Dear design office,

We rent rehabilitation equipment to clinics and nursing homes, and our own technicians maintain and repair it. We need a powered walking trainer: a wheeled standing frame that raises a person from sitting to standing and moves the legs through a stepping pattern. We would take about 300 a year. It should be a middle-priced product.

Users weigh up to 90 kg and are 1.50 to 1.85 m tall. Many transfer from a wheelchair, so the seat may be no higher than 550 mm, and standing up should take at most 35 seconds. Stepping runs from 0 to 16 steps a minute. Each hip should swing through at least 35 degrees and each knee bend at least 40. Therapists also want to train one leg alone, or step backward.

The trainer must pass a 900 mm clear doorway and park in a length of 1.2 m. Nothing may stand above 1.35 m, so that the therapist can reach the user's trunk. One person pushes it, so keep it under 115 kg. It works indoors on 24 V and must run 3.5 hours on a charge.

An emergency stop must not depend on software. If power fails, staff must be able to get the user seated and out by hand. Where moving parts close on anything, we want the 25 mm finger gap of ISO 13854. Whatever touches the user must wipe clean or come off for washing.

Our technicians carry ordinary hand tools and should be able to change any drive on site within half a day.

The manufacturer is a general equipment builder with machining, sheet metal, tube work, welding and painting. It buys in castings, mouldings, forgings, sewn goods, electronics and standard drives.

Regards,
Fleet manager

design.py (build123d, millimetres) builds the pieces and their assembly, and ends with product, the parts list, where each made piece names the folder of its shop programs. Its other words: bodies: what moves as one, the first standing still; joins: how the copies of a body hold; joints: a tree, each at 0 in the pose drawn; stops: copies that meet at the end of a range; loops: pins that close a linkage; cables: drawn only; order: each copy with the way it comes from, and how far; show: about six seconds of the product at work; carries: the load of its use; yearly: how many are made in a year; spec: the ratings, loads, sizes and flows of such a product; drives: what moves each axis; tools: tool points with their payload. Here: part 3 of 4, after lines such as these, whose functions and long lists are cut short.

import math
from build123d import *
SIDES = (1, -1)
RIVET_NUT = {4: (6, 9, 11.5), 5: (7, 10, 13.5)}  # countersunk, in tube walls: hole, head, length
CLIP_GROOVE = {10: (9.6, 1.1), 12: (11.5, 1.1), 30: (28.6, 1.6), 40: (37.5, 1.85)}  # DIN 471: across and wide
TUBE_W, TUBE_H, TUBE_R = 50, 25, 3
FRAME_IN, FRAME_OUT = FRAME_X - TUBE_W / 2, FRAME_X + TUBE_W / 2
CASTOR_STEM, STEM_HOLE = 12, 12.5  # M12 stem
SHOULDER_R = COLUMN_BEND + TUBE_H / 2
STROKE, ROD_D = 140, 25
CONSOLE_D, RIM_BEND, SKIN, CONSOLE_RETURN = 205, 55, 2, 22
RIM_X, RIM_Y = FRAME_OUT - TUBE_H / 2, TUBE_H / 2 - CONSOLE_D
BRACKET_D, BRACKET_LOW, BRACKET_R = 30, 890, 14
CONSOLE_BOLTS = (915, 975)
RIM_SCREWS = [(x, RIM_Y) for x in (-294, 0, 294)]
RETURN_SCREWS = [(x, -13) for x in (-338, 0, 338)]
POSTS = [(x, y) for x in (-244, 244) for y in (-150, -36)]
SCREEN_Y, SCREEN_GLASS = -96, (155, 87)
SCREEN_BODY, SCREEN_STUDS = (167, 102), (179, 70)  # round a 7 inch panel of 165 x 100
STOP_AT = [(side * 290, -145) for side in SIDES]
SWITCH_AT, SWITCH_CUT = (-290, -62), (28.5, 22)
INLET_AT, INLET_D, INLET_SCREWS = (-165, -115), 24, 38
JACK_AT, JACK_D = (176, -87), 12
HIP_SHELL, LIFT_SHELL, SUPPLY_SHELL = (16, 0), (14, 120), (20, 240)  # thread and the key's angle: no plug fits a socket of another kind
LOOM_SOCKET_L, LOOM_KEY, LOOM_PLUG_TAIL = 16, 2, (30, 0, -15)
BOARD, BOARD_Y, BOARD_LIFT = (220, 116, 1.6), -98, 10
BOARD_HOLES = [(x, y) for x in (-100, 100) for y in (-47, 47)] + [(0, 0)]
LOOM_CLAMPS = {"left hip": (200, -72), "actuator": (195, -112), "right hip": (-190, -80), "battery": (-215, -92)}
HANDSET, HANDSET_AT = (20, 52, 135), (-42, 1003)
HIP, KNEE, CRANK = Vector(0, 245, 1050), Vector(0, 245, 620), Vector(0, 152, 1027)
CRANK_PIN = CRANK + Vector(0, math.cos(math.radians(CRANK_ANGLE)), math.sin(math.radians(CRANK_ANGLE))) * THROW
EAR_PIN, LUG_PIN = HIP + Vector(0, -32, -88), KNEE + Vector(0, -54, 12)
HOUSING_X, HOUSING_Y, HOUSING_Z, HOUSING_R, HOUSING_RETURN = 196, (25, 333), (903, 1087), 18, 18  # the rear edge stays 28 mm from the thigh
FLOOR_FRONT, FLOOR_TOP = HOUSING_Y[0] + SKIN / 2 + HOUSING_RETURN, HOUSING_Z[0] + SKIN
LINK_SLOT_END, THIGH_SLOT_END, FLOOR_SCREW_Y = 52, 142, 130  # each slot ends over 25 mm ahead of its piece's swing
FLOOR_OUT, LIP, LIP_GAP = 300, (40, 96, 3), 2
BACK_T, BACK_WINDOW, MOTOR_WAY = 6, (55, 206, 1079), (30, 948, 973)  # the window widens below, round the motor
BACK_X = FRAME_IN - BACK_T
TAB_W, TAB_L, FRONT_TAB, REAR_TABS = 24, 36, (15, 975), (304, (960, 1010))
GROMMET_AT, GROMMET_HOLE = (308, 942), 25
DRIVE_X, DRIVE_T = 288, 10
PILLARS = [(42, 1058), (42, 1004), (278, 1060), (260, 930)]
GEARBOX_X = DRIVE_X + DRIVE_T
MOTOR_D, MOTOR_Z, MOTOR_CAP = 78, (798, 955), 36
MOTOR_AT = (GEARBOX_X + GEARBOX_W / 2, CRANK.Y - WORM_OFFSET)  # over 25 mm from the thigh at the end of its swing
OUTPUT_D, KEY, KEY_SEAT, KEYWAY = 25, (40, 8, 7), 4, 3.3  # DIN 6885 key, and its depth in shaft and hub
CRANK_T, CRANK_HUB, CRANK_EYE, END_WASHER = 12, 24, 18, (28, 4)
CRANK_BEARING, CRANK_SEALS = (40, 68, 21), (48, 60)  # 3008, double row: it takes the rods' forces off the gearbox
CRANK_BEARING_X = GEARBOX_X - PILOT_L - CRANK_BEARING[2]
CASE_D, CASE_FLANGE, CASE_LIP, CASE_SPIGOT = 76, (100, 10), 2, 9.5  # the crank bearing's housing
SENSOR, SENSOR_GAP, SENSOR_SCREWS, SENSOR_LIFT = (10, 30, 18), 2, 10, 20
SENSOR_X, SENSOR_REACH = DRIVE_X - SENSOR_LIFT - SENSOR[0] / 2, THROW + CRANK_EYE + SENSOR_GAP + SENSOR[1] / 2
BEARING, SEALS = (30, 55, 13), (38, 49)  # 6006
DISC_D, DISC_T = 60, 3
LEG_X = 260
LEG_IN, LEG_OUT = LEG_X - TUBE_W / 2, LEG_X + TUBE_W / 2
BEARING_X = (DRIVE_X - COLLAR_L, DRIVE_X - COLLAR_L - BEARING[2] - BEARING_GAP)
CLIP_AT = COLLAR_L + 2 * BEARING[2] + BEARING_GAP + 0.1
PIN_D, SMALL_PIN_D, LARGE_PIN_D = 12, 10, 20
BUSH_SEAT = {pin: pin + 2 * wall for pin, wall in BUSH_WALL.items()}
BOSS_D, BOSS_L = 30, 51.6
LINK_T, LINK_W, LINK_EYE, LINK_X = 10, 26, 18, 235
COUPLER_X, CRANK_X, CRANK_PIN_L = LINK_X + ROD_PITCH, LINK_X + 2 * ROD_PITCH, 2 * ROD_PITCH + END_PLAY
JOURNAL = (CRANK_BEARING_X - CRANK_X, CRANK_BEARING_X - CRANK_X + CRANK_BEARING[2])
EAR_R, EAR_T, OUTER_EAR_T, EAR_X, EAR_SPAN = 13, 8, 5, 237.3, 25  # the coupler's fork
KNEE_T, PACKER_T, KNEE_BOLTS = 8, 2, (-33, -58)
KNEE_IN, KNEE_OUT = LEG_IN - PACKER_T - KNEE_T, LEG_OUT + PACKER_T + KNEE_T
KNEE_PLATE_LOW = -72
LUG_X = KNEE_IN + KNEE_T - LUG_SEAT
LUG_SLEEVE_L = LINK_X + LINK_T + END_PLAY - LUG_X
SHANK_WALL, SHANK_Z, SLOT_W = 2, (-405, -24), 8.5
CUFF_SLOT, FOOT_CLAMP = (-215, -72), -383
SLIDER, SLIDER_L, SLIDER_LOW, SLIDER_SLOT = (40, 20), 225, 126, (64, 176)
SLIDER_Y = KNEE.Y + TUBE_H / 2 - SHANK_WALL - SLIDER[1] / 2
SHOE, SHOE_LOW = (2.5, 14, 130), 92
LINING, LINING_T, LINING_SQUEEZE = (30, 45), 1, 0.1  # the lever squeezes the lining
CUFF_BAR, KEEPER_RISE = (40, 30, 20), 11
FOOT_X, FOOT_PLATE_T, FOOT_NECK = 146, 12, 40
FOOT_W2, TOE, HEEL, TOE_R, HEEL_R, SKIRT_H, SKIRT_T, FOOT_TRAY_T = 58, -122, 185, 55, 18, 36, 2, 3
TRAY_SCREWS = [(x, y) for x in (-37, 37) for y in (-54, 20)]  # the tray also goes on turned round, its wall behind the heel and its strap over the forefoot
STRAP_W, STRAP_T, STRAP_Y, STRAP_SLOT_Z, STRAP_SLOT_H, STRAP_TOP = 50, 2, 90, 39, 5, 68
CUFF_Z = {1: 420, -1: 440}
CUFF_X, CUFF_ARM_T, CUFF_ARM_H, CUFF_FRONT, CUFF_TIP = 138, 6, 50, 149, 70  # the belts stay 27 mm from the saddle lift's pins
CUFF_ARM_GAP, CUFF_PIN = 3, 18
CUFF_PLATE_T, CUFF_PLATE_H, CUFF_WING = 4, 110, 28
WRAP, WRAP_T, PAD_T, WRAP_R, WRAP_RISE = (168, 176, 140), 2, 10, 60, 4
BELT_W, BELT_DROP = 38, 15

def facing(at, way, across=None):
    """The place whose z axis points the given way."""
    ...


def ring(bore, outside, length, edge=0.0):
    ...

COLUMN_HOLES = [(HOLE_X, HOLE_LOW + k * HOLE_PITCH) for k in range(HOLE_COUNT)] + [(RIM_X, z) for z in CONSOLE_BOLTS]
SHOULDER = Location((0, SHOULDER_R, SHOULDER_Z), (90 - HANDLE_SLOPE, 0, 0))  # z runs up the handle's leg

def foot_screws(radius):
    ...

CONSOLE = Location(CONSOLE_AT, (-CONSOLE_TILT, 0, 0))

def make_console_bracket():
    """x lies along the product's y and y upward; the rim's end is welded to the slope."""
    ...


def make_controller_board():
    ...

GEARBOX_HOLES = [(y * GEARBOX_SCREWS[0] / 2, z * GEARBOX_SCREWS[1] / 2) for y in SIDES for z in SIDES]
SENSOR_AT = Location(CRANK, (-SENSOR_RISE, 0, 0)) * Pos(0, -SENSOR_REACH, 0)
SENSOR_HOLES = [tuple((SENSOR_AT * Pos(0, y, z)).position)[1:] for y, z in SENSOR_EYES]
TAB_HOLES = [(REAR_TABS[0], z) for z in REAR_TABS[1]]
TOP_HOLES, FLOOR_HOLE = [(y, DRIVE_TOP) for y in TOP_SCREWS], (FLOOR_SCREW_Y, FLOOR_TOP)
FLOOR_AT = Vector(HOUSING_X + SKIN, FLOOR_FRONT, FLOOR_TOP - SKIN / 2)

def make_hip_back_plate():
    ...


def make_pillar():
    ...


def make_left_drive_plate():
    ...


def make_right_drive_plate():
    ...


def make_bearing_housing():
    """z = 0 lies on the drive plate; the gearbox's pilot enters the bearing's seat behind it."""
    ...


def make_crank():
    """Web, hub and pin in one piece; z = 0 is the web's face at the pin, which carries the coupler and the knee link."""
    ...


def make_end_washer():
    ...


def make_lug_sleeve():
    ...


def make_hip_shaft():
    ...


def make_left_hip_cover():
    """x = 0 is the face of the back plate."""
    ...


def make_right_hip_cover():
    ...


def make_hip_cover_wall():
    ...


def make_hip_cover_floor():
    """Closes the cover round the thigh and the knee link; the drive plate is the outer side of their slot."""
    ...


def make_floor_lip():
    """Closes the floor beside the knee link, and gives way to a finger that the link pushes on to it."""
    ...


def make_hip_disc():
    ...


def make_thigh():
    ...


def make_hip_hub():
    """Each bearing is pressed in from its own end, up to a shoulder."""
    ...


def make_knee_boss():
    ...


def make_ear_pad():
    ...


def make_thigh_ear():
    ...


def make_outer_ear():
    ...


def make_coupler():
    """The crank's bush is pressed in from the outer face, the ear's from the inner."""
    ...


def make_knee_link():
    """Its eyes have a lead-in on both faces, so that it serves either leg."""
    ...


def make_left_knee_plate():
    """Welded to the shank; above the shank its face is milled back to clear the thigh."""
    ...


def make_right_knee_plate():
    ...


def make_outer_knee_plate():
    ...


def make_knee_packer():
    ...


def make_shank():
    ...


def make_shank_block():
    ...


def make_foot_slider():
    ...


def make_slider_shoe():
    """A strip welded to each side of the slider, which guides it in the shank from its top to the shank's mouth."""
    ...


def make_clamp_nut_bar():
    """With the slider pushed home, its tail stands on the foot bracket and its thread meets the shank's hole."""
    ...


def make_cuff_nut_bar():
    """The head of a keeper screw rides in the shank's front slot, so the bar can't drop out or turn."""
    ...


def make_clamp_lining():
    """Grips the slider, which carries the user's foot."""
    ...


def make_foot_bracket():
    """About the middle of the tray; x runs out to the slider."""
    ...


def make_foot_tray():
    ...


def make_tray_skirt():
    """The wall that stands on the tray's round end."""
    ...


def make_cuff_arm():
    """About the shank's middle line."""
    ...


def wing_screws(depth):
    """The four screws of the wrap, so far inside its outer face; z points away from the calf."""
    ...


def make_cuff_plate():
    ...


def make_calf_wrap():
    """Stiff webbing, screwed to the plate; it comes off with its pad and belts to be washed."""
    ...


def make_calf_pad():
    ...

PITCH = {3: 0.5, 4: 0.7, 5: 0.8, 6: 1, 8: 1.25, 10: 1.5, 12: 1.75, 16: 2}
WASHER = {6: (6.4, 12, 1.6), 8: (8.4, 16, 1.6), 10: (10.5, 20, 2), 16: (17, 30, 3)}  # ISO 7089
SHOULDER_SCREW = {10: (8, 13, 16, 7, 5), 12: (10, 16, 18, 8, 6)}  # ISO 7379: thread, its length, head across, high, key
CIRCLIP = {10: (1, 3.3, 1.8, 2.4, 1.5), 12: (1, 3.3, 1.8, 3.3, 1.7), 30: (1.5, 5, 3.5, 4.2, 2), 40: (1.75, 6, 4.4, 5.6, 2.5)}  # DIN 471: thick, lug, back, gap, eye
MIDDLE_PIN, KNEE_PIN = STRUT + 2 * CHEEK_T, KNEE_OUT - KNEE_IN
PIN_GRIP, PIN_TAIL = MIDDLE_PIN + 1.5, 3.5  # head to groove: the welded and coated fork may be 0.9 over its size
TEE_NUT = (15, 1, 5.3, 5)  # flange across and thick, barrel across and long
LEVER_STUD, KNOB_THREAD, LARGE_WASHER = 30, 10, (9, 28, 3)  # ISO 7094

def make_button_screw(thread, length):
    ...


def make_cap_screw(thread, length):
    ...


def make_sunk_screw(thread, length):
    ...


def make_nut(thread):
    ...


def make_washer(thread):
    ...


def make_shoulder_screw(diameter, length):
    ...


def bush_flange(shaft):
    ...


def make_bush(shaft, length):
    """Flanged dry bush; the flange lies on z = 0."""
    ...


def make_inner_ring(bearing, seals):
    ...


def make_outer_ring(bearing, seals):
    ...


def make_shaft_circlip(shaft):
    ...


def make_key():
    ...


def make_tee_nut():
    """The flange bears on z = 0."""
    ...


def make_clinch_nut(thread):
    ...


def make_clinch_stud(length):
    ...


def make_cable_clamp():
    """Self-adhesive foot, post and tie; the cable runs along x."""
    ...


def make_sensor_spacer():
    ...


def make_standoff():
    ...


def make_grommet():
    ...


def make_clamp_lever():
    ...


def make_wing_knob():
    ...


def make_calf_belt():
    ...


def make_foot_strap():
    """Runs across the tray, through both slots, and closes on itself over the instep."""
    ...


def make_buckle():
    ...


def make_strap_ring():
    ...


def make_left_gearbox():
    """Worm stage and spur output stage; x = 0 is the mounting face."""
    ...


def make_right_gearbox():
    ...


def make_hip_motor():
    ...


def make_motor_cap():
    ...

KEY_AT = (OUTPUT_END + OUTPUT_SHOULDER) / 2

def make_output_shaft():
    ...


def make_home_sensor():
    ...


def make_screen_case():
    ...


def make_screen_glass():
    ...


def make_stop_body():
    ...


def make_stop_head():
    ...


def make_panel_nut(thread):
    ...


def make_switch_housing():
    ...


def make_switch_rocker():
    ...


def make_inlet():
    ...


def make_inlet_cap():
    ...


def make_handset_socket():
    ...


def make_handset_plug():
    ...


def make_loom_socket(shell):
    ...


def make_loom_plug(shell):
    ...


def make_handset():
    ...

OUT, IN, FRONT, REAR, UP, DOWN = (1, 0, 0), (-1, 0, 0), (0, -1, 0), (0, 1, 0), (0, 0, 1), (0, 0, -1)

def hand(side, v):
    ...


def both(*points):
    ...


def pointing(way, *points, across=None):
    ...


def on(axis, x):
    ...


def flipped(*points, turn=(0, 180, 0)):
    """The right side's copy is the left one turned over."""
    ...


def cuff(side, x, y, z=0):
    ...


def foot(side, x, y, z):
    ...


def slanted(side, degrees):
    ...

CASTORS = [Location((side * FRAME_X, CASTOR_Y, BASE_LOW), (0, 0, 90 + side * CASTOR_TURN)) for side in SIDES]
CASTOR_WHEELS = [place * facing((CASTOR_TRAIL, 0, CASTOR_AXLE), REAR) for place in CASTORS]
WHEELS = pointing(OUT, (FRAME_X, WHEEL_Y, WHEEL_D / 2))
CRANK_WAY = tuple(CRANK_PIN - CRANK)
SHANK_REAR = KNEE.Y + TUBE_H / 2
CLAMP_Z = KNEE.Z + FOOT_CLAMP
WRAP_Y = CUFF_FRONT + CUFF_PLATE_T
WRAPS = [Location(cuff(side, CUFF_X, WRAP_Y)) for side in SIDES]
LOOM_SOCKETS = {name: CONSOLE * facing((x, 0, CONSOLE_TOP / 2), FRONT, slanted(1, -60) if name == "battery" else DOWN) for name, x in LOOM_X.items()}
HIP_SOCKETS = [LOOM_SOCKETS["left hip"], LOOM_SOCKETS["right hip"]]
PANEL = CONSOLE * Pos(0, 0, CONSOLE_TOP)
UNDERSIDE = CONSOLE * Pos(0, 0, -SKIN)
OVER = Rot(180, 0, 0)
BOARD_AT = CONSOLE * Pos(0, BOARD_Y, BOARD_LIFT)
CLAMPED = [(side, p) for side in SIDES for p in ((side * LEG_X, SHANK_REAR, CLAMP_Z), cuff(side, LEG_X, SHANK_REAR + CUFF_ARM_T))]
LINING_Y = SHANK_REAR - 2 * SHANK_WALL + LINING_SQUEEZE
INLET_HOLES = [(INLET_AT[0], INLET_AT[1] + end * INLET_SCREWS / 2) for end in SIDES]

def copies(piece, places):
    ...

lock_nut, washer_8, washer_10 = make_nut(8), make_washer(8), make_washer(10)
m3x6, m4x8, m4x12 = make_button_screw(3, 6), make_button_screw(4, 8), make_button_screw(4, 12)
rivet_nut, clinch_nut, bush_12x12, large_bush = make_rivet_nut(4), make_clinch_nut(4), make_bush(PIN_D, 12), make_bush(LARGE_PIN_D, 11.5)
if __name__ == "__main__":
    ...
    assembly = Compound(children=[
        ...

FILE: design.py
        *copies(make_console_bracket(), [facing((side * RIM_X - TUBE_H / 2, 0, BRACKET_LOW), OUT, REAR) for side in SIDES]),  # Console bracket
        *copies(make_button_screw(8, 65), pointing(FRONT, *[(RIM_X, -BRACKET_D, z) for z in CONSOLE_BOLTS])),  # Console bolt
        *copies(lock_nut, pointing(REAR, *[(RIM_X, TUBE_H, z) for z in CONSOLE_BOLTS])),  # Console nut
        *copies(rivet_nut, [CONSOLE * Pos(x, y) * OVER for x, y in RIM_SCREWS]),  # Rim rivet nut
        *copies(clinch_nut, [CONSOLE * Pos(x, y, SKIN) for x, y in RETURN_SCREWS]),  # Console clinch nut
        *copies(m4x12, [UNDERSIDE * Pos(x, y) * OVER for x, y in RIM_SCREWS]),  # Rim screw
        *copies(m4x8, [UNDERSIDE * Pos(x, y) * OVER for x, y in RETURN_SCREWS + POSTS]),  # Console screw
        *copies(make_cable_clamp(), [CONSOLE * Pos(x, y) for x, y in LOOM_CLAMPS.values()]),  # Cable clamp
        *copies(make_loom_socket(HIP_SHELL), HIP_SOCKETS),  # Loom socket
        *copies(make_panel_nut(HIP_SHELL[0]), [place * Pos(0, 0, SKIN) for place in HIP_SOCKETS]),  # Loom socket nut
        *copies(make_loom_plug(HIP_SHELL), HIP_SOCKETS),  # Loom plug
        LOOM_SOCKETS["actuator"] * make_loom_socket(LIFT_SHELL),  # Lift socket-1
        LOOM_SOCKETS["actuator"] * Pos(0, 0, SKIN) * make_panel_nut(LIFT_SHELL[0]),  # Lift socket nut-1
        LOOM_SOCKETS["actuator"] * make_loom_plug(LIFT_SHELL),  # Lift plug-1
        LOOM_SOCKETS["battery"] * make_loom_socket(SUPPLY_SHELL),  # Supply socket-1
        LOOM_SOCKETS["battery"] * Pos(0, 0, SKIN) * make_panel_nut(SUPPLY_SHELL[0]),  # Supply socket nut-1
        LOOM_SOCKETS["battery"] * make_loom_plug(SUPPLY_SHELL),  # Supply plug-1
        PANEL * Pos(0, SCREEN_Y) * make_screen_case(),  # Touch screen case-1
        PANEL * Pos(0, SCREEN_Y) * make_screen_glass(),  # Touch screen glass-1
        *copies(make_nut(3), [PANEL * Pos(0, SCREEN_Y, -SKIN) * stud * OVER for stud in GridLocations(*SCREEN_STUDS, 2, 2)]),  # Screen nut
        *copies(make_stop_body(), [PANEL * Pos(x, y) for x, y in STOP_AT]),  # Emergency stop body
        *copies(make_stop_head(), [PANEL * Pos(x, y) for x, y in STOP_AT]),  # Emergency stop head
        *copies(make_panel_nut(16), [PANEL * Pos(x, y, -SKIN) * OVER for x, y in STOP_AT]),  # Emergency stop nut
        PANEL * Pos(*SWITCH_AT) * make_switch_housing(),  # Power switch housing-1
        PANEL * Pos(*SWITCH_AT) * make_switch_rocker(),  # Power switch rocker-1
        UNDERSIDE * Pos(*INLET_AT) * make_inlet(),  # Power inlet-1
        UNDERSIDE * Pos(*INLET_AT) * make_inlet_cap(),  # Inlet cap-1
        *copies(make_clinch_nut(3), [CONSOLE * Pos(x, y) for x, y in INLET_HOLES]),  # Inlet clinch nut
        *copies(m3x6, [UNDERSIDE * Pos(x, y, -2) * OVER for x, y in INLET_HOLES]),  # Inlet screw
        UNDERSIDE * Pos(*JACK_AT) * make_handset_socket(),  # Handset socket-1
        CONSOLE * Pos(*JACK_AT) * make_panel_nut(JACK_D),  # Handset socket nut-1
        UNDERSIDE * Pos(*JACK_AT) * make_handset_plug(),  # Handset plug-1
        Location((FRAME_OUT, *HANDSET_AT)) * make_handset(),  # Handset-1
        BOARD_AT * make_controller_board(),  # Controller board-1
        *copies(make_standoff(), [BOARD_AT * Pos(x, y, -BOARD_LIFT) for x, y in BOARD_HOLES]),  # Board standoff
        *copies(m3x6, [BOARD_AT * Pos(x, y, -BOARD_LIFT - SKIN) * OVER for x, y in BOARD_HOLES]),  # Standoff screw
        *copies(m3x6, [BOARD_AT * Pos(x, y, BOARD[2]) for x, y in BOARD_HOLES]),  # Board screw
        *copies(make_hip_back_plate(), both(on(CRANK, BACK_X + BACK_T / 2))),  # Hip back plate
        *copies(make_pillar(), pointing(IN, *[(BACK_X, y, z) for y, z in PILLARS])),  # Pillar
        Location(on(CRANK, DRIVE_X)) * make_left_drive_plate(),  # Left drive plate-1
        Location(on(CRANK, -DRIVE_X)) * make_right_drive_plate(),  # Right drive plate-1
        *copies(make_sunk_screw(8, 25), pointing(IN, *[(DRIVE_X, y, z) for y, z in PILLARS])),  # Drive plate screw, thread lock
        Location(on(CRANK, GEARBOX_X)) * make_left_gearbox(),  # Left gearbox-1
        Location(on(CRANK, -GEARBOX_X)) * make_right_gearbox(),  # Right gearbox-1
        *copies(make_hip_motor(), both((*MOTOR_AT, MOTOR_Z[0] + MOTOR_CAP))),  # Hip motor
        *copies(make_motor_cap(), both((*MOTOR_AT, MOTOR_Z[0]))),  # Motor encoder cap
        *copies(make_output_shaft(), pointing(IN, on(CRANK, GEARBOX_X), across=CRANK_WAY)),  # Output shaft
        *copies(make_bearing_housing(), pointing(IN, on(CRANK, DRIVE_X), across=REAR)),  # Bearing housing
        *copies(make_inner_ring(CRANK_BEARING, CRANK_SEALS), pointing(OUT, on(CRANK, CRANK_BEARING_X))),  # Crank bearing inner ring
        *copies(make_outer_ring(CRANK_BEARING, CRANK_SEALS), pointing(OUT, on(CRANK, CRANK_BEARING_X))),  # Crank bearing outer ring
        *copies(make_shaft_circlip(CRANK_BEARING[0]), pointing(OUT, on(CRANK, CRANK_X + JOURNAL[1]))),  # Crank circlip
        *copies(make_cap_screw(6, 30), pointing(IN, *[(DRIVE_X - CASE_FLANGE[1], CRANK.Y + y, CRANK.Z + z) for y, z in GEARBOX_HOLES])),  # Gearbox screw, thread lock
        *copies(make_key(), [place * facing((KEY_SEAT - OUTPUT_D / 2, 0, KEY_AT), IN, UP) for place in pointing(IN, on(CRANK, GEARBOX_X), across=CRANK_WAY)]),  # Crank key
        *copies(make_crank(), pointing(OUT, on(CRANK, CRANK_X), across=CRANK_WAY)),  # Crank
        *copies(make_end_washer(), pointing(IN, on(CRANK_PIN, CRANK_X - CRANK_PIN_L))),  # End washer
        *copies(make_sunk_screw(5, 12), pointing(IN, on(CRANK_PIN, CRANK_X - CRANK_PIN_L - END_WASHER[1]))),  # End screw, thread lock
        *copies(make_home_sensor(), [Pos(side * SENSOR_X, 0, 0) * SENSOR_AT for side in SIDES]),  # Home sensor
        *copies(make_sensor_spacer(), pointing(IN, *[(DRIVE_X, y, z) for y, z in SENSOR_HOLES])),  # Sensor spacer
        *copies(make_cap_screw(3, 35), pointing(IN, *[(SENSOR_X - SENSOR[0] / 2, y, z) for y, z in SENSOR_HOLES])),  # Sensor screw
        *copies(make_hip_shaft(), pointing(IN, on(HIP, DRIVE_X), across=UP)),  # Hip shaft
        *copies(make_washer(16), pointing(OUT, on(HIP, GEARBOX_X))),  # Hip shaft washer
        *copies(make_nut(16), pointing(OUT, on(HIP, GEARBOX_X + WASHER[16][2]))),  # Hip shaft nut
        *copies(make_inner_ring(BEARING, SEALS), pointing(IN, *[on(HIP, x) for x in BEARING_X])),  # Hip bearing inner ring
        *copies(make_outer_ring(BEARING, SEALS), pointing(IN, *[on(HIP, x) for x in BEARING_X])),  # Hip bearing outer ring
        *copies(make_shaft_circlip(BEARING[0]), pointing(IN, on(HIP, DRIVE_X - CLIP_AT))),  # Shaft circlip
        Location(on(CRANK, BACK_X)) * make_left_hip_cover(),  # Left hip cover-1
        Location(on(CRANK, -BACK_X)) * make_right_hip_cover(),  # Right hip cover-1
        *copies(make_hip_cover_wall(), both(on(CRANK, HOUSING_X + SKIN / 2))),  # Hip cover wall
        *copies(make_hip_cover_floor(), flipped(FLOOR_AT)),  # Hip cover floor
        *copies(make_floor_lip(), both((LINK_X + LINK_T + LIP_GAP + LIP[0] / 2, THIGH_SLOT_END - LIP[1] / 2, FLOOR_TOP))),  # Floor lip
        *copies(make_hip_disc(), pointing(IN, on(HIP, HOUSING_X))),  # Hip disc
        *copies(make_button_screw(8, 20), pointing(IN, on(HIP, HOUSING_X - DISC_T))),  # Hip disc screw
        *copies(clinch_nut, pointing(IN, *[(BACK_X - SKIN, y, z) for y, z in TAB_HOLES])),  # Tab clinch nut
        *copies(m4x12, pointing(OUT, *[(FRAME_IN, y, z) for y, z in TAB_HOLES])),  # Rear tab screw
        *copies(make_button_screw(4, 6), pointing(IN, (BACK_X - SKIN, *FRONT_TAB))),  # Front tab screw
        *copies(m4x8, both(*[(DRIVE_X + DRIVE_T / 2, y, z + SKIN) for y, z in TOP_HOLES])),  # Cover top screw
        *copies(m4x8, pointing(DOWN, (DRIVE_X + DRIVE_T / 2, FLOOR_SCREW_Y, HOUSING_Z[0]))),  # Floor screw
        *copies(make_grommet(), pointing(FRONT, (GROMMET_AT[0], HOUSING_Y[0], GROMMET_AT[1]), across=OUT)),  # Hip grommet
        *copies(make_thigh(), both(on(HIP, LEG_X))),  # Thigh
        *copies(make_hip_hub(), pointing(IN, on(HIP, LEG_OUT))),  # Hip hub
        *copies(make_knee_boss(), pointing(OUT, on(KNEE, LEG_X - BOSS_L / 2))),  # Knee boss
        *copies(bush_12x12, [facing(on(KNEE, side * LEG_X + end * BOSS_L / 2), (end, 0, 0)) for side in SIDES for end in SIDES]),  # Knee bush
        *copies(make_ear_pad(), both((LEG_X, HIP.Y - TUBE_H / 2, EAR_PIN.Z))),  # Ear pad
        *copies(make_thigh_ear(), both(on(EAR_PIN, EAR_X + EAR_T / 2))),  # Thigh ear
        *copies(make_outer_ear(), both(on(EAR_PIN, EAR_X + EAR_SPAN - OUTER_EAR_T / 2))),  # Outer ear
        *copies(make_shoulder_screw(PIN_D, EAR_SPAN), pointing(OUT, on(EAR_PIN, EAR_X))),  # Ear pin, thread lock
        *copies(washer_10, pointing(IN, on(EAR_PIN, EAR_X))),  # Ear washer
        *copies(make_nut(10), pointing(IN, on(EAR_PIN, EAR_X - WASHER[10][2]))),  # Ear nut
        *copies(make_coupler(), pointing(OUT, on(CRANK_PIN, COUPLER_X), across=EAR_PIN - CRANK_PIN)),  # Coupler
        *copies(large_bush, pointing(OUT, on(CRANK_PIN, COUPLER_X + LINK_T))),  # Coupler bush
        *copies(make_bush(PIN_D, 9), pointing(IN, on(EAR_PIN, COUPLER_X))),  # Ear bush
        *copies(make_knee_link(), [facing(on(CRANK_PIN, x), OUT, LUG_PIN - CRANK_PIN) for x in (LINK_X, -LINK_X - LINK_T)]),  # Knee link
        *copies(large_bush, pointing(OUT, on(CRANK_PIN, LINK_X + LINK_T))),  # Link bush
        *copies(large_bush, pointing(IN, on(LUG_PIN, LINK_X))),  # Lug bush
        *copies(make_shank(), both(on(KNEE, LEG_X))),  # Shank
        *copies(make_shank_block(), both(on(KNEE, LEG_X))),  # Shank block
        Location(on(KNEE, KNEE_IN)) * make_left_knee_plate(),  # Left knee plate-1
        Location(on(KNEE, -KNEE_IN)) * make_right_knee_plate(),  # Right knee plate-1
        *copies(make_outer_knee_plate(), both(on(KNEE, KNEE_OUT - KNEE_T / 2))),  # Outer knee plate
        *copies(make_knee_packer(), both(on(KNEE, LEG_OUT + PACKER_T / 2))),  # Knee packer
        *copies(make_sunk_screw(8, 80), pointing(IN, *[(KNEE_IN, KNEE.Y, KNEE.Z + z) for z in KNEE_BOLTS])),  # Knee plate bolt
        *copies(lock_nut, pointing(OUT, *[(KNEE_OUT, KNEE.Y, KNEE.Z + z) for z in KNEE_BOLTS])),  # Knee plate nut
        *copies(make_shoulder_screw(PIN_D, KNEE_PIN), pointing(IN, on(KNEE, KNEE_OUT))),  # Knee pin
        *copies(washer_10, pointing(OUT, on(KNEE, KNEE_OUT))),  # Knee washer
        *copies(make_nut(10), pointing(OUT, on(KNEE, KNEE_OUT + WASHER[10][2]))),  # Knee nut
        *copies(make_sunk_screw(8, 35), pointing(IN, on(LUG_PIN, KNEE_IN))),  # Lug screw
        *copies(make_lug_sleeve(), pointing(OUT, on(LUG_PIN, LUG_X))),  # Lug sleeve
        *copies(ring(*LARGE_WASHER), pointing(OUT, on(LUG_PIN, LUG_X + LUG_SLEEVE_L))),  # Lug washer
        *copies(lock_nut, pointing(OUT, on(LUG_PIN, LUG_X + LUG_SLEEVE_L + LARGE_WASHER[2]))),  # Lug nut
        *copies(make_foot_slider(), both((LEG_X, SLIDER_Y, SLIDER_LOW))),  # Foot slider
        *copies(make_slider_shoe(), both(*[(LEG_X + end * (SLIDER[0] + SHOE[0]) / 2, SLIDER_Y, SLIDER_LOW + SHOE_LOW) for end in SIDES])),  # Slider shoe
        *copies(make_clamp_nut_bar(), [facing((side * LEG_X, LINING_Y - LINING_T, CLAMP_Z), FRONT, OUT) for side in SIDES]),  # Clamp nut bar
        *copies(make_cuff_nut_bar(), [facing(cuff(side, LEG_X, SHANK_REAR - SHANK_WALL), FRONT, OUT) for side in SIDES]),  # Cuff nut bar
        *copies(make_cap_screw(4, 8), [facing(cuff(side, LEG_X, SHANK_REAR - SHANK_WALL - CUFF_BAR[2], KEEPER_RISE), FRONT) for side in SIDES]),  # Keeper screw
        *copies(make_clamp_lining(), pointing(FRONT, (LEG_X, LINING_Y, CLAMP_Z), across=OUT)),  # Clamp lining
        *copies(washer_8, [facing(p, REAR) for _, p in CLAMPED]),  # Clamp washer
        *copies(make_clamp_lever(), [facing(Vector(p) + (0, WASHER[8][2], 0), REAR, slanted(side, 35)) for side, p in CLAMPED]),  # Clamp lever
        *copies(make_foot_bracket(), flipped((FOOT_X, KNEE.Y, SLIDER_LOW - FOOT_PLATE_T / 2))),  # Foot bracket
        *copies(make_foot_tray(), [Location(foot(side, 0, 0, 0)) for side in SIDES]),  # Foot tray
        *copies(make_tray_skirt(), [Location(foot(side, 0, 0, FOOT_TRAY_T)) for side in SIDES]),  # Tray skirt
        *copies(make_button_screw(6, 12), [Location(foot(side, x, y, FOOT_TRAY_T)) for side in SIDES for x, y in TRAY_SCREWS]),  # Tray screw, thread lock
        *copies(make_foot_strap(), [Location(foot(side, 0, STRAP_Y, 0)) for side in SIDES]),  # Foot strap
        *copies(make_strap_ring(), [Location(foot(side, 15, STRAP_Y, STRAP_TOP + STRAP_T / 2 + 0.15)) for side in SIDES]),  # Strap ring
        *copies(make_cuff_arm(), [Location(cuff(side, LEG_X, KNEE.Y), (0, 90 - side * 90, 0)) for side in SIDES]),  # Cuff arm
        *copies(make_cuff_plate(), [Location(cuff(side, CUFF_X, CUFF_FRONT), (0, 90 - side * 90, 0)) for side in SIDES]),  # Cuff plate
        *copies(make_clinch_stud(20), [facing(cuff(side, CUFF_X, WRAP_Y), FRONT) for side in SIDES]),  # Cuff stud
        *copies(make_clinch_stud(10), [facing(cuff(side, CUFF_X + CUFF_PIN, WRAP_Y), FRONT) for side in SIDES]),  # Cuff guide stud
        *copies(make_washer(6), [facing(cuff(side, CUFF_X, CUFF_FRONT - CUFF_ARM_T), FRONT) for side in SIDES]),  # Cuff washer
        *copies(make_wing_knob(), [facing(cuff(side, CUFF_X, CUFF_FRONT - CUFF_ARM_T - WASHER[6][2]), FRONT, slanted(1, turn)) for side, turn in zip(SIDES, (25, 105))]),  # Cuff wing knob
        *copies(make_calf_wrap(), [Location(cuff(side, CUFF_X, WRAP_Y, WRAP_RISE)) for side in SIDES]),  # Calf wrap
        *copies(make_tee_nut(), [wrap * place for wrap in WRAPS for place in wing_screws(WRAP_T)]),  # Wrap nut
        *copies(make_button_screw(4, 6), [wrap * place for wrap in WRAPS for place in wing_screws(-CUFF_PLATE_T)]),  # Wrap screw
        *copies(make_calf_pad(), [Location(cuff(side, CUFF_X, WRAP_Y, WRAP_RISE)) for side in SIDES]),  # Calf pad
        *copies(make_calf_belt(), [Location(cuff(side, CUFF_X, WRAP_Y, -BELT_DROP), (0, turn, 0)) for side in SIDES for turn in (0, 180)]),  # Calf belt
        *copies(make_buckle(), [facing(cuff(side, CUFF_X, WRAP_Y + WRAP[1] + STRAP_T, -BELT_DROP), REAR, OUT) for side in SIDES]),  # Belt buckle
    ])


# ---------------------------------------------------------------- product

STEEL, SHEET, WHITE, BLACK = "mild steel S235", "steel DC01", "white paint", "black paint"
GEARMOTOR = "worm gear motor 24 V 250 W, 250:1 with a spur output stage, 12 rpm, 90 N m, self-locking, Hall encoder, socket for hand winding"
LIFT = f"electric linear actuator 24 V, 6000 N, 5 mm/s, stroke {STROKE}, self-locking, limit switches, Hall encoder, braked quick release with spring-return lever"
CASTOR = "swivel castor 75 x 26 with hood and brake, stem M12 x 25, 100 kg"
WHEEL = "solid wheel 75 x 32 with axle sleeve 12 x 36, 100 kg"
SCREEN = "7 inch capacitive touch screen 5 V 3 W, serial"
STOP = "low-profile emergency stop, M16 bush, red 30 mm mushroom, twist release, one NC contact 24 V 3 A"
BELT = "webbing belt 38 mm with metal quick-release buckle"
STRAP = "hook and loop cinch strap 50 mm with steel ring"
SWITCH = "rectangular rocker switch 31 x 25, cut-out 28.5 x 22, 2-pole, 16 A"
INLET = "keyed power inlet 30 V DC 30 A, 3-pole, with dust cap"
JACK = "keyed panel socket M12, 6-pole, with angled plug"
LOOM_JACK = "keyed panel socket M16, 7-pole (2 of 20 A and 5 signal poles), with latching angled plug"
LIFT_JACK = "keyed panel socket M14, 6-pole (2 of 8 A and 4 signal poles), with latching angled plug"
SUPPLY_JACK = "keyed panel socket M20, 2-pole 30 A, with latching angled plug whose live contacts are shrouded"
HIP_BEARING = "deep groove ball bearing 6006-2RS, 30 x 55 x 13, C0 8.3 kN"
MAIN_BEARING = "double-row angular contact ball bearing 3008-2RS, 40 x 68 x 21, C0 21.7 kN"


def made(material, finish, *names):
    return {name: {"folder": name.lower().replace(" ", "_"), "material": material, "finish": finish} for name in names}


def standard(size, *names):
    return {name: {"bought": size, **({"finish": "zinc steel"} if size.startswith(("ISO7380", "ISO10642")) else {})} for name in names}


def unit(size, material, finish, grams, *threads, **more):
    return {"bought": size, "material": material, "finish": finish, "grams": grams, **({"threads": list(threads)} if threads else {}), **more}


def thread(male, d, start, end, pitch=None):
    return {"male": male, "d": d, "pitch": pitch or PITCH[d], "from": list(start), "to": list(end)}


def shoulder_screw(diameter, length, grams):
    size, tail = SHOULDER_SCREW[diameter][:2]
    return unit(f"shoulder screw {diameter} x {length:g}, M{size}, ISO 7379, 12.9", "alloy steel 12.9", "blackened steel", grams, thread(True, size, (0, 0, -2), (0, 0, -tail)))


def bush(shaft, length, grams):
    return unit(f"flanged composite bush {shaft} x {BUSH_SEAT[shaft]:g} x {length}, flange {bush_flange(shaft):g}", "mild steel strip with sintered bronze and PTFE lining", "tin-plated steel", grams)


def headed_pin(diameter, grams):
    return unit(f"flat-headed hinge pin {diameter} x {PIN_GRIP + PIN_TAIL:g}, {PIN_GRIP} from head to circlip groove, hardened", "steel C45", "blackened steel", grams)


def circlip(shaft, grams):
    across, wide = CLIP_GROOVE[shaft]
    return unit(f"shaft circlip DIN 471 {shaft} x {CIRCLIP[shaft][0]}, groove {across} x {wide}", "spring steel", "blackened spring steel", grams, flexible=True)


def blind_nut(size, grams):
    length = RIVET_NUT[size][2]
    return unit(f"blind rivet nut M{size}, countersunk head, sheet 1.5-3.5, steel", "zinc steel", "zinc steel", grams, thread(False, size, (0, 0, 1.5 * size - length), (0, 0, -length)))


def connector(kind, size, shell, socket_grams, plug_grams):
    return {
        f"{kind} socket": unit(size, "pa66", "black plastic", socket_grams, thread(True, shell[0], (0, 0, 0), (0, 0, LOOM_SOCKET_L), 1)),
        f"{kind} socket nut": unit(size, "pa66", "black plastic", 1.5, thread(False, shell[0], (0, 0, 0), (0, 0, 4), 1)),
        f"{kind} plug": unit(size, "pvc", "black plastic", plug_grams),
    }


def gearbox(side):
    return unit(GEARMOTOR, "aluminium", "aluminium", 2300, *[thread(False, 6, (0, y, z), (side * 14, y, z)) for y, z in GEARBOX_HOLES])


PIECES = {
    **made(STEEL, WHITE, "Front base", "Side rail", "Rear leg", "Joint flange", "Joint sleeve", "Wheel cheek", "Left column", "Right column", "Column sleeve", "Brace", "Loop handle",
           "Handle foot", "Top handle", "Handle cap", "Guard plate", "Strut plate", "Lower strut", "Upper strut", "Pivot nose", "Actuator ear",
           "Console rim", "Console post", "Console bracket", "Hip back plate", "Pillar", "Hip disc", "Thigh", "Hip hub", "Knee boss", "Thigh ear", "Outer ear",
           "Shank block", "Left knee plate", "Right knee plate", "Foot bracket", "Foot tray", "Cuff arm", "Cuff plate",
           "Castor nut", "Base sleeve", "Rail sleeve", "Ear pad"),
    **made("structural steel S355", WHITE, "Guard rail", "Rail doubler"),  # the whole saddle load passes the drilled middle of the two rails
    **made("structural steel S355", WHITE, "Knee link"),  # its bow bends under the user on one leg
    **made("structural steel S355", WHITE, "Shank", "Foot slider"),  # slotted through both walls, they bend and twist under the user on one leg
    **made(SHEET, WHITE, "Side cover", "Battery tray", "Console top", "Console bottom", "Left hip cover", "Right hip cover", "Hip cover wall", "Hip cover floor", "Tray skirt", "Slider shoe"),
    **made("structural steel S355", BLACK, "Saddle arm"),  # bears a user who drops onto the seat
    **made(STEEL, BLACK, "Arm cheek", "Saddle pan", "Outer knee plate"),
    **made("structural steel S355", "zinc steel", "Left drive plate", "Right drive plate"),  # each bears the user on one leg
    **made(STEEL, "zinc steel", "End washer", "Coupler", "Knee packer", "Clamp nut bar", "Cuff nut bar"),
    **made(STEEL, "blackened steel", "Bearing housing"),
    **made("steel C45", "blackened steel", "Lug sleeve"),
    **made("alloy steel 42CrMo4", "blackened steel", "Hip shaft", "Crank"),  # bar bought quenched and tempered
    **made("rubber NBR", "black rubber", "Clamp lining", "Floor lip"),
    **made("plywood", "birch", "Saddle board"),
    **made("foam", "black foam", "Saddle cushion", "Calf pad"),
    **made("fabric", "black fabric", "Calf wrap"),
    **made("FR4", "green", "Controller board"),
    **standard("ISO10642 M8x80", "Knee plate bolt"),
    **standard("ISO7380 M8x70", "Joint bolt"),
    **standard("ISO7380 M8x65", "Console bolt"),
    **standard("ISO7380 M8x55", "Axle bolt"),
    **standard("ISO7380 M8x50", "Strut bolt"),
    **standard("ISO7380 M8x45", "Guard bolt"),
    **standard("ISO7380 M8x20", "Hip disc screw"),
    **standard("ISO7380 M6x12", "Saddle screw", "Tray screw, thread lock"),
    **standard("ISO7380 M5x16", "Handle screw, thread lock"),
    **standard("ISO7380 M4x12", "Side cover screw", "Rim screw", "Rear tab screw"),
    **standard("ISO7380 M4x8", "Console screw", "Cover top screw", "Floor screw"),
    **standard("ISO7380 M4x6", "Front tab screw", "Wrap screw"),
    **standard("ISO7380 M3x6", "Inlet screw", "Standoff screw", "Board screw"),
    **standard("ISO10642 M8x35", "Lug screw"),
    **standard("ISO10642 M8x25", "Drive plate screw, thread lock"),
    **standard("ISO10642 M5x12", "End screw, thread lock"),
    **standard("ISO4762 M6x30", "Gearbox screw, thread lock"),
    **standard("ISO4762 M4x8", "Keeper screw"),
    **standard("ISO4762 M3x35", "Sensor screw"),
    **standard("ISO7040 M16", "Hip shaft nut"),
    **standard("ISO7040 M10", "Ear nut", "Knee nut"),
    **standard("ISO7040 M8", "Joint nut", "Axle nut", "Guard nut", "Strut nut", "Actuator nut", "Console nut", "Knee plate nut", "Lug nut"),
    **standard("ISO4032 M3", "Screen nut"),
    **standard("ISO7089 M16", "Hip shaft washer"),
    **standard("ISO7089 M10", "Ear washer", "Knee washer"),
    **standard("ISO7089 M8", "Actuator washer", "Clamp washer"),
    **standard("ISO7089 M6", "Cuff washer"),
    **standard("CLINCH M4", "Console clinch nut", "Tab clinch nut"),
    **standard("CLINCH M3", "Inlet clinch nut"),
    **standard("STUD M6x20", "Cuff stud"),
    **standard("STUD M6x10", "Cuff guide stud"),
    "Hip bearing inner ring": unit(HIP_BEARING, "bearing steel 100Cr6", "bright steel", 40),
    "Hip bearing outer ring": unit(HIP_BEARING, "bearing steel 100Cr6", "bright steel", 78),
    "Crank bearing inner ring": unit(MAIN_BEARING, "bearing steel 100Cr6", "bright steel", 85),
    "Crank bearing outer ring": unit(MAIN_BEARING, "bearing steel 100Cr6", "bright steel", 185),
    **{name: blind_nut(4, 1.3) for name in ("Side rivet nut", "Rim rivet nut")},
    "Handle rivet nut": blind_nut(5, 1.9),
    "Lug washer": unit("extra large washer ISO 7094 M8, 28 x 3, zinc steel", "mild steel", "zinc steel", 13),
    "Pivot pin": headed_pin(PIN_D, 44),
    "Rod pin": headed_pin(SMALL_PIN_D, 31),
    "Knee pin": shoulder_screw(PIN_D, KNEE_PIN, 85),
    "Actuator pin": shoulder_screw(SMALL_PIN_D, MIDDLE_PIN, 39),
    "Ear pin, thread lock": shoulder_screw(PIN_D, EAR_SPAN, 45),
    **{name: bush(PIN_D, 12, 4) for name in ("Pivot bush", "Knee bush")},
    **{name: bush(LARGE_PIN_D, 11.5, 11) for name in ("Coupler bush", "Link bush", "Lug bush")},
    "Ear bush": bush(PIN_D, 9, 4),
    "Rod circlip": circlip(SMALL_PIN_D, 0.3),
    "Pivot circlip": circlip(PIN_D, 0.5),
    "Shaft circlip": circlip(BEARING[0], 3.3),
    "Crank circlip": circlip(CRANK_BEARING[0], 6),
    "Crank key": unit("square-ended parallel key DIN6885 B 8 x 7 x 40, steel C45", "steel C45", "bright steel", 18),
    "Sensor spacer": unit("round spacer M3 x 20, bore 3.2, outside 6, nylon", "pa66", "white plastic", 0.5),
    "Wrap nut": unit("toothed tee nut M4 x 6 for webbing, flange 15, steel", "mild steel", "zinc steel", 1.7, thread(False, 4, (0, 0, -TEE_NUT[1]), (0, 0, TEE_NUT[3]))),
    "Board standoff": unit("hexagon standoff M3 x 10, brass", "brass", "brass", 1.6, thread(False, 3, (0, 0, 0), (0, 0, BOARD_LIFT))),
    "Saddle insert": unit("screw-in insert for wood M6 x 10, flush", "zinc alloy", "zinc", 3, thread(False, 6, (0, 0, -10), (0, 0, 0)), thread(True, 12, (0, 0, 0), (0, 0, -10), -3.5)),
    "Battery pad": unit("self-adhesive foam pad 20 x 100 x 8", "foam", "black foam", 2),  # drawn as it sits, squeezed to 5
    "Battery plug": unit("keyed plug XT60, 2-pole, 60 A", "pa6 and brass", "yellow plastic", 5),
    "Cable clamp": unit("self-adhesive cable tie standoff 19 x 19 with its tie", "pa66", "white plastic", 2),
    "Hip grommet": unit("slit rubber grommet for a 25 mm hole, 25 x 19, 2 mm panel", "rubber", "black rubber", 3),
    "Arm plug": unit("tube plug 30 x 30, ribbed", "LDPE", "black plastic", 6),

    "Clamp lever": unit("adjustable clamping lever M8 x 30, lever 63 mm, zinc", "zinc die casting", "black powder coat", 84, thread(True, 8, (0, 0, 0), (0, 0, -LEVER_STUD))),
    "Cuff wing knob": unit("wing knob with M6 threaded bush", "pa6 and brass", "black plastic", 8, thread(False, 6, (0, 0, 0), (0, 0, KNOB_THREAD))),
    "Calf belt": unit(BELT, "fabric", "black fabric", 9),
    "Belt buckle": unit(BELT, "aluminium", "black anodised", 45),
    "Foot strap": unit(STRAP, "fabric", "black fabric", 24),
    "Strap ring": unit(STRAP, "stainless steel", "stainless steel", 7),
    "Front wheel tread": unit(WHEEL, "rubber", "black rubber", 70),
    "Front wheel centre": unit(WHEEL, "pa6", "grey plastic", 60),
    "Front wheel sleeve": unit(WHEEL, "mild steel", "zinc steel", 17),
    "Castor head": unit(CASTOR, "zinc steel", "zinc steel", 110, thread(True, CASTOR_STEM, (0, 0, 0), (0, 0, TUBE_H))),
    "Castor hood": unit(CASTOR, "pa6", "light grey plastic", 200),
    "Castor pedal": unit(CASTOR, "pa6", "dark grey plastic", 20),
    "Castor wheel": unit(CASTOR, "rubber", "dark grey rubber", 120),
    "Left gearbox": gearbox(1),
    "Right gearbox": gearbox(-1),
    "Hip motor": unit(GEARMOTOR, "steel", "#8d8b86 paint", 2600),
    "Motor encoder cap": unit(GEARMOTOR, "aluminium", "#85837e paint", 350),
    "Output shaft": unit(GEARMOTOR, "steel C45", "bright steel", 420),
    "Home sensor": unit("inductive home switch 30 x 18 x 10, 5 to 30 V, NPN, 4 mm", "pbt", "yellow plastic", 20),
    "Actuator housing": unit(LIFT, "aluminium and zinc", "dark grey paint", 900),
    "Actuator motor": unit(LIFT, "steel", "black paint", 900),
    "Actuator rod": unit(LIFT, "stainless steel", "chrome", 480),
    "Release lever": unit(LIFT, "zinc die casting", "red paint", 50),
    "Battery": unit("lithium-ion battery pack 24 V 25 Ah with protection board, thermistor and 25 A fuse", "lithium-ion cells", "blue plastic", 3250),
    "Touch screen case": unit(SCREEN, "abs", "black plastic", 220, *[thread(True, 3, (p.position.X, p.position.Y, 0), (p.position.X, p.position.Y, -7)) for p in GridLocations(*SCREEN_STUDS, 2, 2)]),
    "Touch screen glass": unit(SCREEN, "glass", "#3f8fdc plastic", 50),
    "Emergency stop body": unit(STOP, "pa6", "grey plastic", 10, thread(True, 16, (0, 0, -9.5), (0, 0, -0.5), 1)),
    "Emergency stop head": unit(STOP, "pa6", "red plastic", 6),
    "Emergency stop nut": unit(STOP, "pa6", "grey plastic", 1.5, thread(False, 16, (0, 0, 0), (0, 0, 4), 1)),
    "Power switch housing": unit(SWITCH, "pa66", "black plastic", 11),
    "Power switch rocker": unit(SWITCH, "pa66", "green plastic", 4),
    "Power inlet": unit(INLET, "zinc and pa66", "nickel", 35),
    "Inlet cap": unit(INLET, "rubber", "black rubber", 5),
    "Handset socket": unit(JACK, "pa66", "light grey plastic", 5, thread(True, JACK_D, (0, 0, 0), (0, 0, 18), 1)),
    "Handset socket nut": unit(JACK, "pa66", "grey plastic", 1, thread(False, JACK_D, (0, 0, 0), (0, 0, 4), 1)),
    "Handset plug": unit(JACK, "pvc", "light grey plastic", 8),
    **connector("Loom", LOOM_JACK, HIP_SHELL, 8, 16),
    **connector("Lift", LIFT_JACK, LIFT_SHELL, 6, 13),
    **connector("Supply", SUPPLY_JACK, SUPPLY_SHELL, 13, 24),
    "Handset": unit("wired handset 5 V, eight keys, serial, magnet back", "abs", "white plastic", 130),
}

NAME = {1: "left", -1: "right"}


def one(name, side):
    """That side's copy of a piece that each side has once, or its handed piece."""
    handed = f"{NAME[side].title()} {name.lower()}"
    return f"{handed}-1" if handed in PIECES else f"{name}-{1 + (side < 0)}"


def own(side, *names):
    return [one(name, side) for name in names]


def some(name, side, count):
    return [f"{name}-{(side < 0) * count + k + 1}" for k in range(count)]


def every(name, count):
    return some(name, 1, count)


def connectors(part):
    """That part of each of the four connectors in the console's rear face."""
    return [*every(f"Loom {part}", 2), f"Lift {part}-1", f"Supply {part}-1"]


def leg_bodies(side):
    clamps = list(zip(*(some(name, side, 2) for name in ("Clamp lever", "Clamp washer")), own(side, "Clamp nut bar", "Cuff nut bar")))
    bodies = {
        "crank": own(side, "Output shaft", "Crank key", "Crank", "Crank bearing inner ring", "Crank circlip", "End washer", "End screw, thread lock"),
        "coupler": own(side, "Coupler", "Coupler bush", "Ear bush"),
        "knee link": own(side, "Knee link", "Link bush", "Lug bush"),
        "thigh": own(side, "Thigh", "Hip hub", "Knee boss", "Ear pad", "Thigh ear", "Outer ear", "Ear pin, thread lock", "Ear washer", "Ear nut")
        + some("Hip bearing outer ring", side, 2) + some("Knee bush", side, 2),
        "shank": own(side, "Shank", "Shank block", "Clamp lining", "Knee plate", "Outer knee plate", "Knee pin", "Knee washer", "Knee nut", "Lug screw", "Lug sleeve", "Lug washer", "Lug nut")
        + own(side, "Knee packer") + some("Knee plate bolt", side, 2) + some("Knee plate nut", side, 2) + list(clamps[0]),
        "foot": own(side, "Foot slider", "Foot bracket", "Foot tray", "Tray skirt", "Foot strap", "Strap ring") + some("Slider shoe", side, 2) + some("Tray screw, thread lock", side, 4),
        "cuff": own(side, "Cuff arm", "Keeper screw", "Cuff plate", "Cuff stud", "Cuff guide stud", "Cuff washer", "Cuff wing knob", "Calf wrap", "Calf pad", "Belt buckle")
        + list(clamps[1]) + some("Calf belt", side, 2) + some("Wrap nut", side, 4) + some("Wrap screw", side, 4),
        "front wheel": own(side, "Front wheel tread", "Front wheel centre"),
        "castor": own(side, "Castor hood", "Castor pedal"),
        "castor wheel": own(side, "Castor wheel"),
        "stop head": own(side, "Emergency stop head"),
    }
    return {f"{NAME[side]} {body}": names for body, names in bodies.items()}


def joint(name, kind, base, moves, at, axis, **more):
    return {"name": name, "type": kind, "on": base, "moves": moves, "at": list(at), "axis": list(axis), **more}


FOOT_RANGE = [FOOT_CLAMP + KNEE.Z - SLIDER_LOW - end + way * 4 for end, way in zip(SLIDER_SLOT[::-1], (1, -1))]
CUFF_RANGE = {side: [KNEE.Z + CUFF_SLOT[0] + 4 - z, KNEE.Z + KNEE_PLATE_LOW - CUFF_ARM_H / 2 - z] for side, z in CUFF_Z.items()}
NORMAL = CONSOLE.z_axis.direction


def leg_joints(side):
    n, k = NAME[side], side < 0
    return [
        joint(f"{n} crank", "hinge", "frame", f"{n} crank", on(CRANK, side * CRANK_X), IN, after={"saddle lift": STROKE}),  # the controller steps only with the saddle up
        joint(f"{n} coupler", "hinge", f"{n} crank", f"{n} coupler", on(CRANK_PIN, side * (COUPLER_X + LINK_T / 2)), OUT),
        joint(f"{n} knee link", "hinge", f"{n} crank", f"{n} knee link", on(CRANK_PIN, side * (LINK_X + LINK_T / 2)), OUT),
        joint(f"{n} hip", "hinge", "frame", f"{n} thigh", on(HIP, side * LEG_X), IN, range=[-17, 23]),
        joint(f"{n} knee", "hinge", f"{n} thigh", f"{n} shank", on(KNEE, side * LEG_X), OUT, range=[-0.5, 46]),
        joint(f"{n} shank length", "slide", f"{n} shank", f"{n} foot", (side * LEG_X, SLIDER_Y, CLAMP_Z), UP, range=FOOT_RANGE, holds_by=own(side, "Clamp lining", "Foot slider")),
        joint(f"{n} cuff height", "slide", f"{n} shank", f"{n} cuff", cuff(side, LEG_X, KNEE.Y), UP, range=CUFF_RANGE[side], holds_by=own(side, "Cuff nut bar", "Shank")),
        joint(f"{n} front wheel", "hinge", "frame", f"{n} front wheel", WHEELS[k].position, OUT),
        joint(f"{n} castor swivel", "hinge", "frame", f"{n} castor", CASTORS[k].position, UP),
        joint(f"{n} castor wheel", "hinge", f"{n} castor", f"{n} castor wheel", CASTOR_WHEELS[k].position, CASTOR_WHEELS[k].z_axis.direction),
        joint(f"{n} stop button", "slide", "frame", f"{n} stop head", (PANEL * Pos(*STOP_AT[k])).position, -NORMAL, range=[0, 4], holds_by=own(side, "Emergency stop head", "Emergency stop body")),
    ]


def leg_stops(side):
    n, levers = NAME[side], some("Clamp lever", side, 2)
    return [
        *[{"joint": f"{n} shank length", "at": end, "between": [one("Foot slider", side), levers[0]]} for end in FOOT_RANGE],
        {"joint": f"{n} cuff height", "at": CUFF_RANGE[side][0], "between": [levers[1], one("Shank", side)]},
        {"joint": f"{n} cuff height", "at": CUFF_RANGE[side][1], "between": own(side, "Cuff arm", "Knee plate")},
    ]


def join(kind, first, *others):
    return [[first, other, kind] for other in others]


def side_joins(side):
    flanges, sleeves = some("Joint flange", side, 2), some("Joint sleeve", side, 2)
    return [
        *join("weld", one("Side rail", side), *flanges, *own(side, "Column", "Brace")),
        *[[flange, sleeve, "weld"] for flange, sleeve in zip(flanges, sleeves)],
        *join("weld", one("Column", side), *own(side, "Brace", "Loop handle", "Hip back plate"), *some("Column sleeve", side, len(COLUMN_HOLES))),
        *join("weld", one("Hip back plate", side), *some("Pillar", side, 4)),
        *join("weld", "Front base-1", *some("Wheel cheek", side, 2), *some("Base sleeve", side, 4)[:2]),
        *join("weld", one("Rear leg", side), one("Castor nut", side), *some("Base sleeve", side, 4)[2:]),
        *join("weld", one("Top handle", side), *own(side, "Handle foot", "Handle cap")),
        *join("weld", one("Guard plate", side), *every("Guard rail", 2)),
        *join("weld", "Lower strut-1", one("Actuator ear", side)),
        *join("weld", "Saddle arm-1", one("Arm cheek", side)),
        *join("weld", "Console rim-1", one("Console bracket", side)),
        *join("weld", one("Hip cover", side), *own(side, "Hip cover wall", "Hip cover floor")),
        *join("weld", one("Hip cover wall", side), one("Hip cover floor", side)),
        *join("weld", one("Thigh", side), *own(side, "Hip hub", "Knee boss", "Ear pad")),
        *join("weld", one("Ear pad", side), *own(side, "Thigh ear", "Outer ear")),
        *join("weld", one("Shank", side), *own(side, "Shank block", "Knee plate")),
        *join("weld", one("Foot slider", side), one("Foot bracket", side), *some("Slider shoe", side, 2)),
        *join("weld", one("Foot tray", side), one("Tray skirt", side)),
        *join("press", one("Crank", side), one("Crank bearing inner ring", side)),
        *join("press", one("Bearing housing", side), one("Crank bearing outer ring", side)),
        *join("press", one("Hip hub", side), *some("Hip bearing outer ring", side, 2)),
        *join("press", one("Knee boss", side), *some("Knee bush", side, 2)),
        *join("press", one("Coupler", side), *own(side, "Coupler bush", "Ear bush")),
        *join("press", one("Knee link", side), *own(side, "Link bush", "Lug bush")),
        *join("press", "Pivot nose-1", one("Pivot bush", side)),
        *join("press", one("Cuff plate", side), *own(side, "Cuff stud", "Cuff guide stud")),  # self-clinching: their ribbed heads lie flush in the plate and aren't drawn
        *join("press", one("Hip cover", side), *some("Tab clinch nut", side, 2)),
        *join("crimp", one("Column", side), *some("Side rivet nut", side, 8), *some("Handle rivet nut", side, 4)),  # pulled up from outside after coating
        *join("glue", one("Clamp nut bar", side), one("Clamp lining", side)),
        *join("glue", one("Hip cover floor", side), one("Floor lip", side)),
        *join("snap", one("Hip cover", side), one("Hip grommet", side)),
        *join("glue", one("Calf wrap", side), one("Calf pad", side)),
        *join("sew", one("Calf wrap", side), *some("Calf belt", side, 2)),
        *join("tie", one("Foot strap", side), one("Foot tray", side)),  # it runs through the slots and closes by hook and loop
    ]


def put(names, way=None, travel=40, **more):
    names = [names] if isinstance(names, str) else list(names)
    return {"put": names, **({"from": list(way), "travel": travel} if way is not None else {}), **more}


def group(name, *steps):
    return {"group": name, "steps": list(steps)}


def side_frame(side):
    inward, outward = hand(side, IN), hand(side, OUT)
    flanges, sleeves = some("Joint flange", side, 2), some("Joint sleeve", side, 2)
    return group(
        f"{NAME[side]} side frame",
        put(one("Side rail", side)),
        put(one("Column", side), UP), put(some("Column sleeve", side, len(COLUMN_HOLES)), FRONT), put(one("Brace", side), outward, 60),
        put(flanges[0], FRONT), put(flanges[1], REAR), put(sleeves[0], FRONT), put(sleeves[1], REAR),
        put(one("Loop handle", side), REAR), put(one("Hip back plate", side), inward), put(some("Pillar", side, 4), inward),
        *([put("Battery tray-1", UP, 20)] if side < 0 else []),
    )


def base_steps(side):
    inward, outward = hand(side, IN), hand(side, OUT)
    return [
        group(f"{NAME[side]} rear leg", put(one("Rear leg", side)), put(some("Base sleeve", side, 4)[2:], OUT, 50), put(one("Castor nut", side), DOWN), put(own(side, "Castor head", "Castor hood", "Castor pedal", "Castor wheel"), DOWN)),
        put(f"@{NAME[side]} rear leg", REAR, 60),
        put(some("Joint bolt", side, 4), outward, 75), put(some("Joint nut", side, 4), inward, 20),
        put(own(side, "Front wheel tread", "Front wheel centre", "Front wheel sleeve"), FRONT, 90),
        put(one("Axle bolt", side), outward, 70), put(one("Axle nut", side), inward, 20),
    ]


def leg_steps(side):
    n, inward, outward = NAME[side], hand(side, IN), hand(side, OUT)
    rings = list(zip(some("Hip bearing inner ring", side, 2), some("Hip bearing outer ring", side, 2)))
    bushes, shoes, levers, washers = (some(name, side, 2) for name in ("Knee bush", "Slider shoe", "Clamp lever", "Clamp washer"))
    wings = [place.z_axis.direction for place in wing_screws(0)]
    return [
        group(f"{n} crank",
              put(one("Bearing housing", side)), put(own(side, "Crank bearing inner ring", "Crank bearing outer ring"), outward),
              put(one("Crank", side), inward), put(one("Crank circlip", side), outward)),
        group(f"{n} gearmotor", put(own(side, "Gearbox", "Hip motor", "Motor encoder cap", "Output shaft")), put(one("Crank key", side), path=[list((CRANK - CRANK_PIN).normalized() * 6), list(Vector(inward) * 50)])),
        group(f"{n} hip drive",
              put(one("Drive plate", side)),
              put(one("Hip shaft", side), inward), put(one("Hip shaft washer", side), outward), put(one("Hip shaft nut", side), outward),
              put(f"@{n} crank", inward), put(f"@{n} gearmotor", outward, 60), put(some("Gearbox screw, thread lock", side, 4), inward),
              put(some("Sensor spacer", side, 2), inward), put(one("Home sensor", side), inward), put(some("Sensor screw", side, 2), inward)),
        put(f"@{n} hip drive", inward, 100), put(some("Drive plate screw, thread lock", side, 4), inward),
        group(f"{n} coupler", put(one("Coupler", side)), put(one("Coupler bush", side), outward), put(one("Ear bush", side), inward)),
        group(f"{n} thigh",
              put(one("Thigh", side)), put(one("Hip hub", side), UP), put(one("Knee boss", side), DOWN), put(one("Ear pad", side), FRONT), put(own(side, "Thigh ear", "Outer ear"), FRONT),
              put(rings[0], outward), put(rings[1], inward), put(bushes[0], OUT), put(bushes[1], IN),
              put(f"@{n} coupler", FRONT), put(one("Ear pin, thread lock", side), outward, 50), put(one("Ear washer", side), inward, 20), put(one("Ear nut", side), inward, 20)),
        put(f"@{n} thigh", inward, 100), put(one("Shaft circlip", side), inward, 20),
        group(f"{n} knee link", put(one("Knee link", side)), put(one("Link bush", side), outward), put(one("Lug bush", side), inward)),
        put(f"@{n} knee link", inward), put(one("End washer", side), inward), put(one("End screw, thread lock", side), inward),
        group(f"{n} tray", put(one("Foot tray", side)), put(one("Tray skirt", side), UP)),
        group(f"{n} foot clamp", put(one("Clamp nut bar", side)), put(one("Clamp lining", side), REAR)),
        group(f"{n} foot",
              put(one("Foot slider", side)), put(one("Foot bracket", side), DOWN), put(shoes[0], outward), put(shoes[1], inward), put(f"@{n} foot clamp", UP, 190),
              put(f"@{n} tray", UP), put(some("Tray screw, thread lock", side, 4), UP, 20),
              put(one("Strap ring", side), UP), put(one("Foot strap", side), in_place="threaded")),
        group(f"{n} cuff plate", put(one("Cuff plate", side)), put(own(side, "Cuff stud", "Cuff guide stud"), REAR)),
        group(f"{n} cuff",
              put(one("Calf wrap", side)), put(some("Calf belt", side, 2) + own(side, "Belt buckle"), REAR, 120),
              put(f"@{n} cuff plate", FRONT), *[put(name, -along, 10) for name, along in zip(some("Wrap nut", side, 4), wings)],
              *[put(name, along, 10) for name, along in zip(some("Wrap screw", side, 4), wings)], put(one("Calf pad", side), UP, 150),
              put(one("Cuff arm", side), FRONT, 20), put(one("Cuff washer", side), FRONT), put(one("Cuff wing knob", side), FRONT)),
        group(f"{n} shank",
              put(one("Shank", side)), put(one("Shank block", side), UP, 50), put(one("Knee plate", side), inward),
              put(one("Cuff nut bar", side), DOWN, 260), put(one("Keeper screw", side), FRONT, 15), put(f"@{n} cuff", REAR), put(washers[1], REAR), put(levers[1], REAR),
              put(f"@{n} foot", DOWN, 150), put(washers[0], REAR), put(levers[0], REAR),
              put(one("Knee packer", side), outward), put(one("Outer knee plate", side), outward), put(some("Knee plate bolt", side, 2), inward, 85)),
        put(f"@{n} shank", DOWN, 70),
        put(one("Knee pin", side), inward, 90), put(some("Knee plate nut", side, 2), outward, 18),  # the pin lines the outer plate up before its nuts are tightened
        put(one("Knee washer", side), outward, 18), put(one("Knee nut", side), outward, 18),
        put(one("Lug sleeve", side), outward, 20), put(one("Lug screw", side), inward), put(one("Lug washer", side), outward, 20), put(one("Lug nut", side), outward, 20),
    ]


def handle_steps(side):
    way = SHOULDER.z_axis.direction
    ways = [(SHOULDER * place).z_axis.direction for place in foot_screws(SHOULDER_R)]
    return [
        *[put(name, along, 15) for name, along in zip(some("Handle rivet nut", side, 4), ways)],
        group(f"{NAME[side]} handle", put(one("Top handle", side)), put(one("Handle foot", side), -way), put(one("Handle cap", side), hand(side, IN))),
        put(f"@{NAME[side]} handle", way),
        *[put(name, along, 20) for name, along in zip(some("Handle screw, thread lock", side, 4), ways)],
    ]


def cover_steps(side):
    n, inward, outward = NAME[side], hand(side, IN), hand(side, OUT)
    return [
        group(f"{n} hip cover",
              put(one("Hip cover", side)), put(one("Hip cover wall", side), inward), put(one("Hip cover floor", side), DOWN),
              put(one("Floor lip", side), UP, 10), put(some("Tab clinch nut", side, 2), inward, 10), put(one("Hip grommet", side), FRONT, 10)),
        put(f"@{n} hip cover", inward, 140), put(one("Hip disc", side), inward), put(one("Hip disc screw", side), inward),
        put(some("Rear tab screw", side, 2), outward, 15), put(one("Front tab screw", side), inward, 12), put(some("Cover top screw", side, 2), UP, 12), put(one("Floor screw", side), DOWN, 12),
    ]


def side_cover_steps(side):
    return [put(names, hand(side, OUT), 15) for names in (some("Side rivet nut", side, 8), one("Side cover", side), some("Side cover screw", side, 8))]


ORDER = [  # the castors' stems go in with thread lock too
    group("front base", put("Front base-1"), put(every("Wheel cheek", 4), DOWN), *[put(some("Base sleeve", side, 4)[:2], hand(side, OUT), 50) for side in SIDES]),
    put("@front base"),
    *[step for side in SIDES for step in (side_frame(side), put(f"@{NAME[side]} side frame", REAR, 60))],
    *[step for side in SIDES for step in base_steps(side)],
    group("guard", put("Guard plate-1"), put(every("Guard rail", 2), FRONT), put("Guard plate-2", REAR), put(every("Rail sleeve", 8), REAR, 25), put(every("Rail doubler", 2), REAR)),
    put("@guard", FRONT), put(every("Guard bolt", 4), FRONT, 50), put(every("Guard nut", 4), REAR, 20),
    *[step for side in SIDES for step in leg_steps(side) + cover_steps(side) + handle_steps(side)],
    group("lift bracket",
          put("Lower strut-1"), put("Strut plate-1", FRONT), put(every("Actuator ear", 2)[0], OUT), put(every("Actuator ear", 2)[1], IN),
          put("Pivot nose-1", REAR), put("Upper strut-1", UP), put("Strut plate-2", FRONT), put("Pivot bush-1", OUT), put("Pivot bush-2", IN)),
    group("saddle pad", put("Saddle board-1"), put(every("Saddle insert", 4), DOWN, 15), put("Saddle cushion-1", UP)),
    group("saddle",
          put("Saddle arm-1"), put("Arm cheek-1", OUT), put("Arm cheek-2", IN), put("Saddle pan-1", UP),
          put("Arm plug-1", REAR, 20), put("@saddle pad", UP), put(every("Saddle screw", 4), DOWN, 20)),
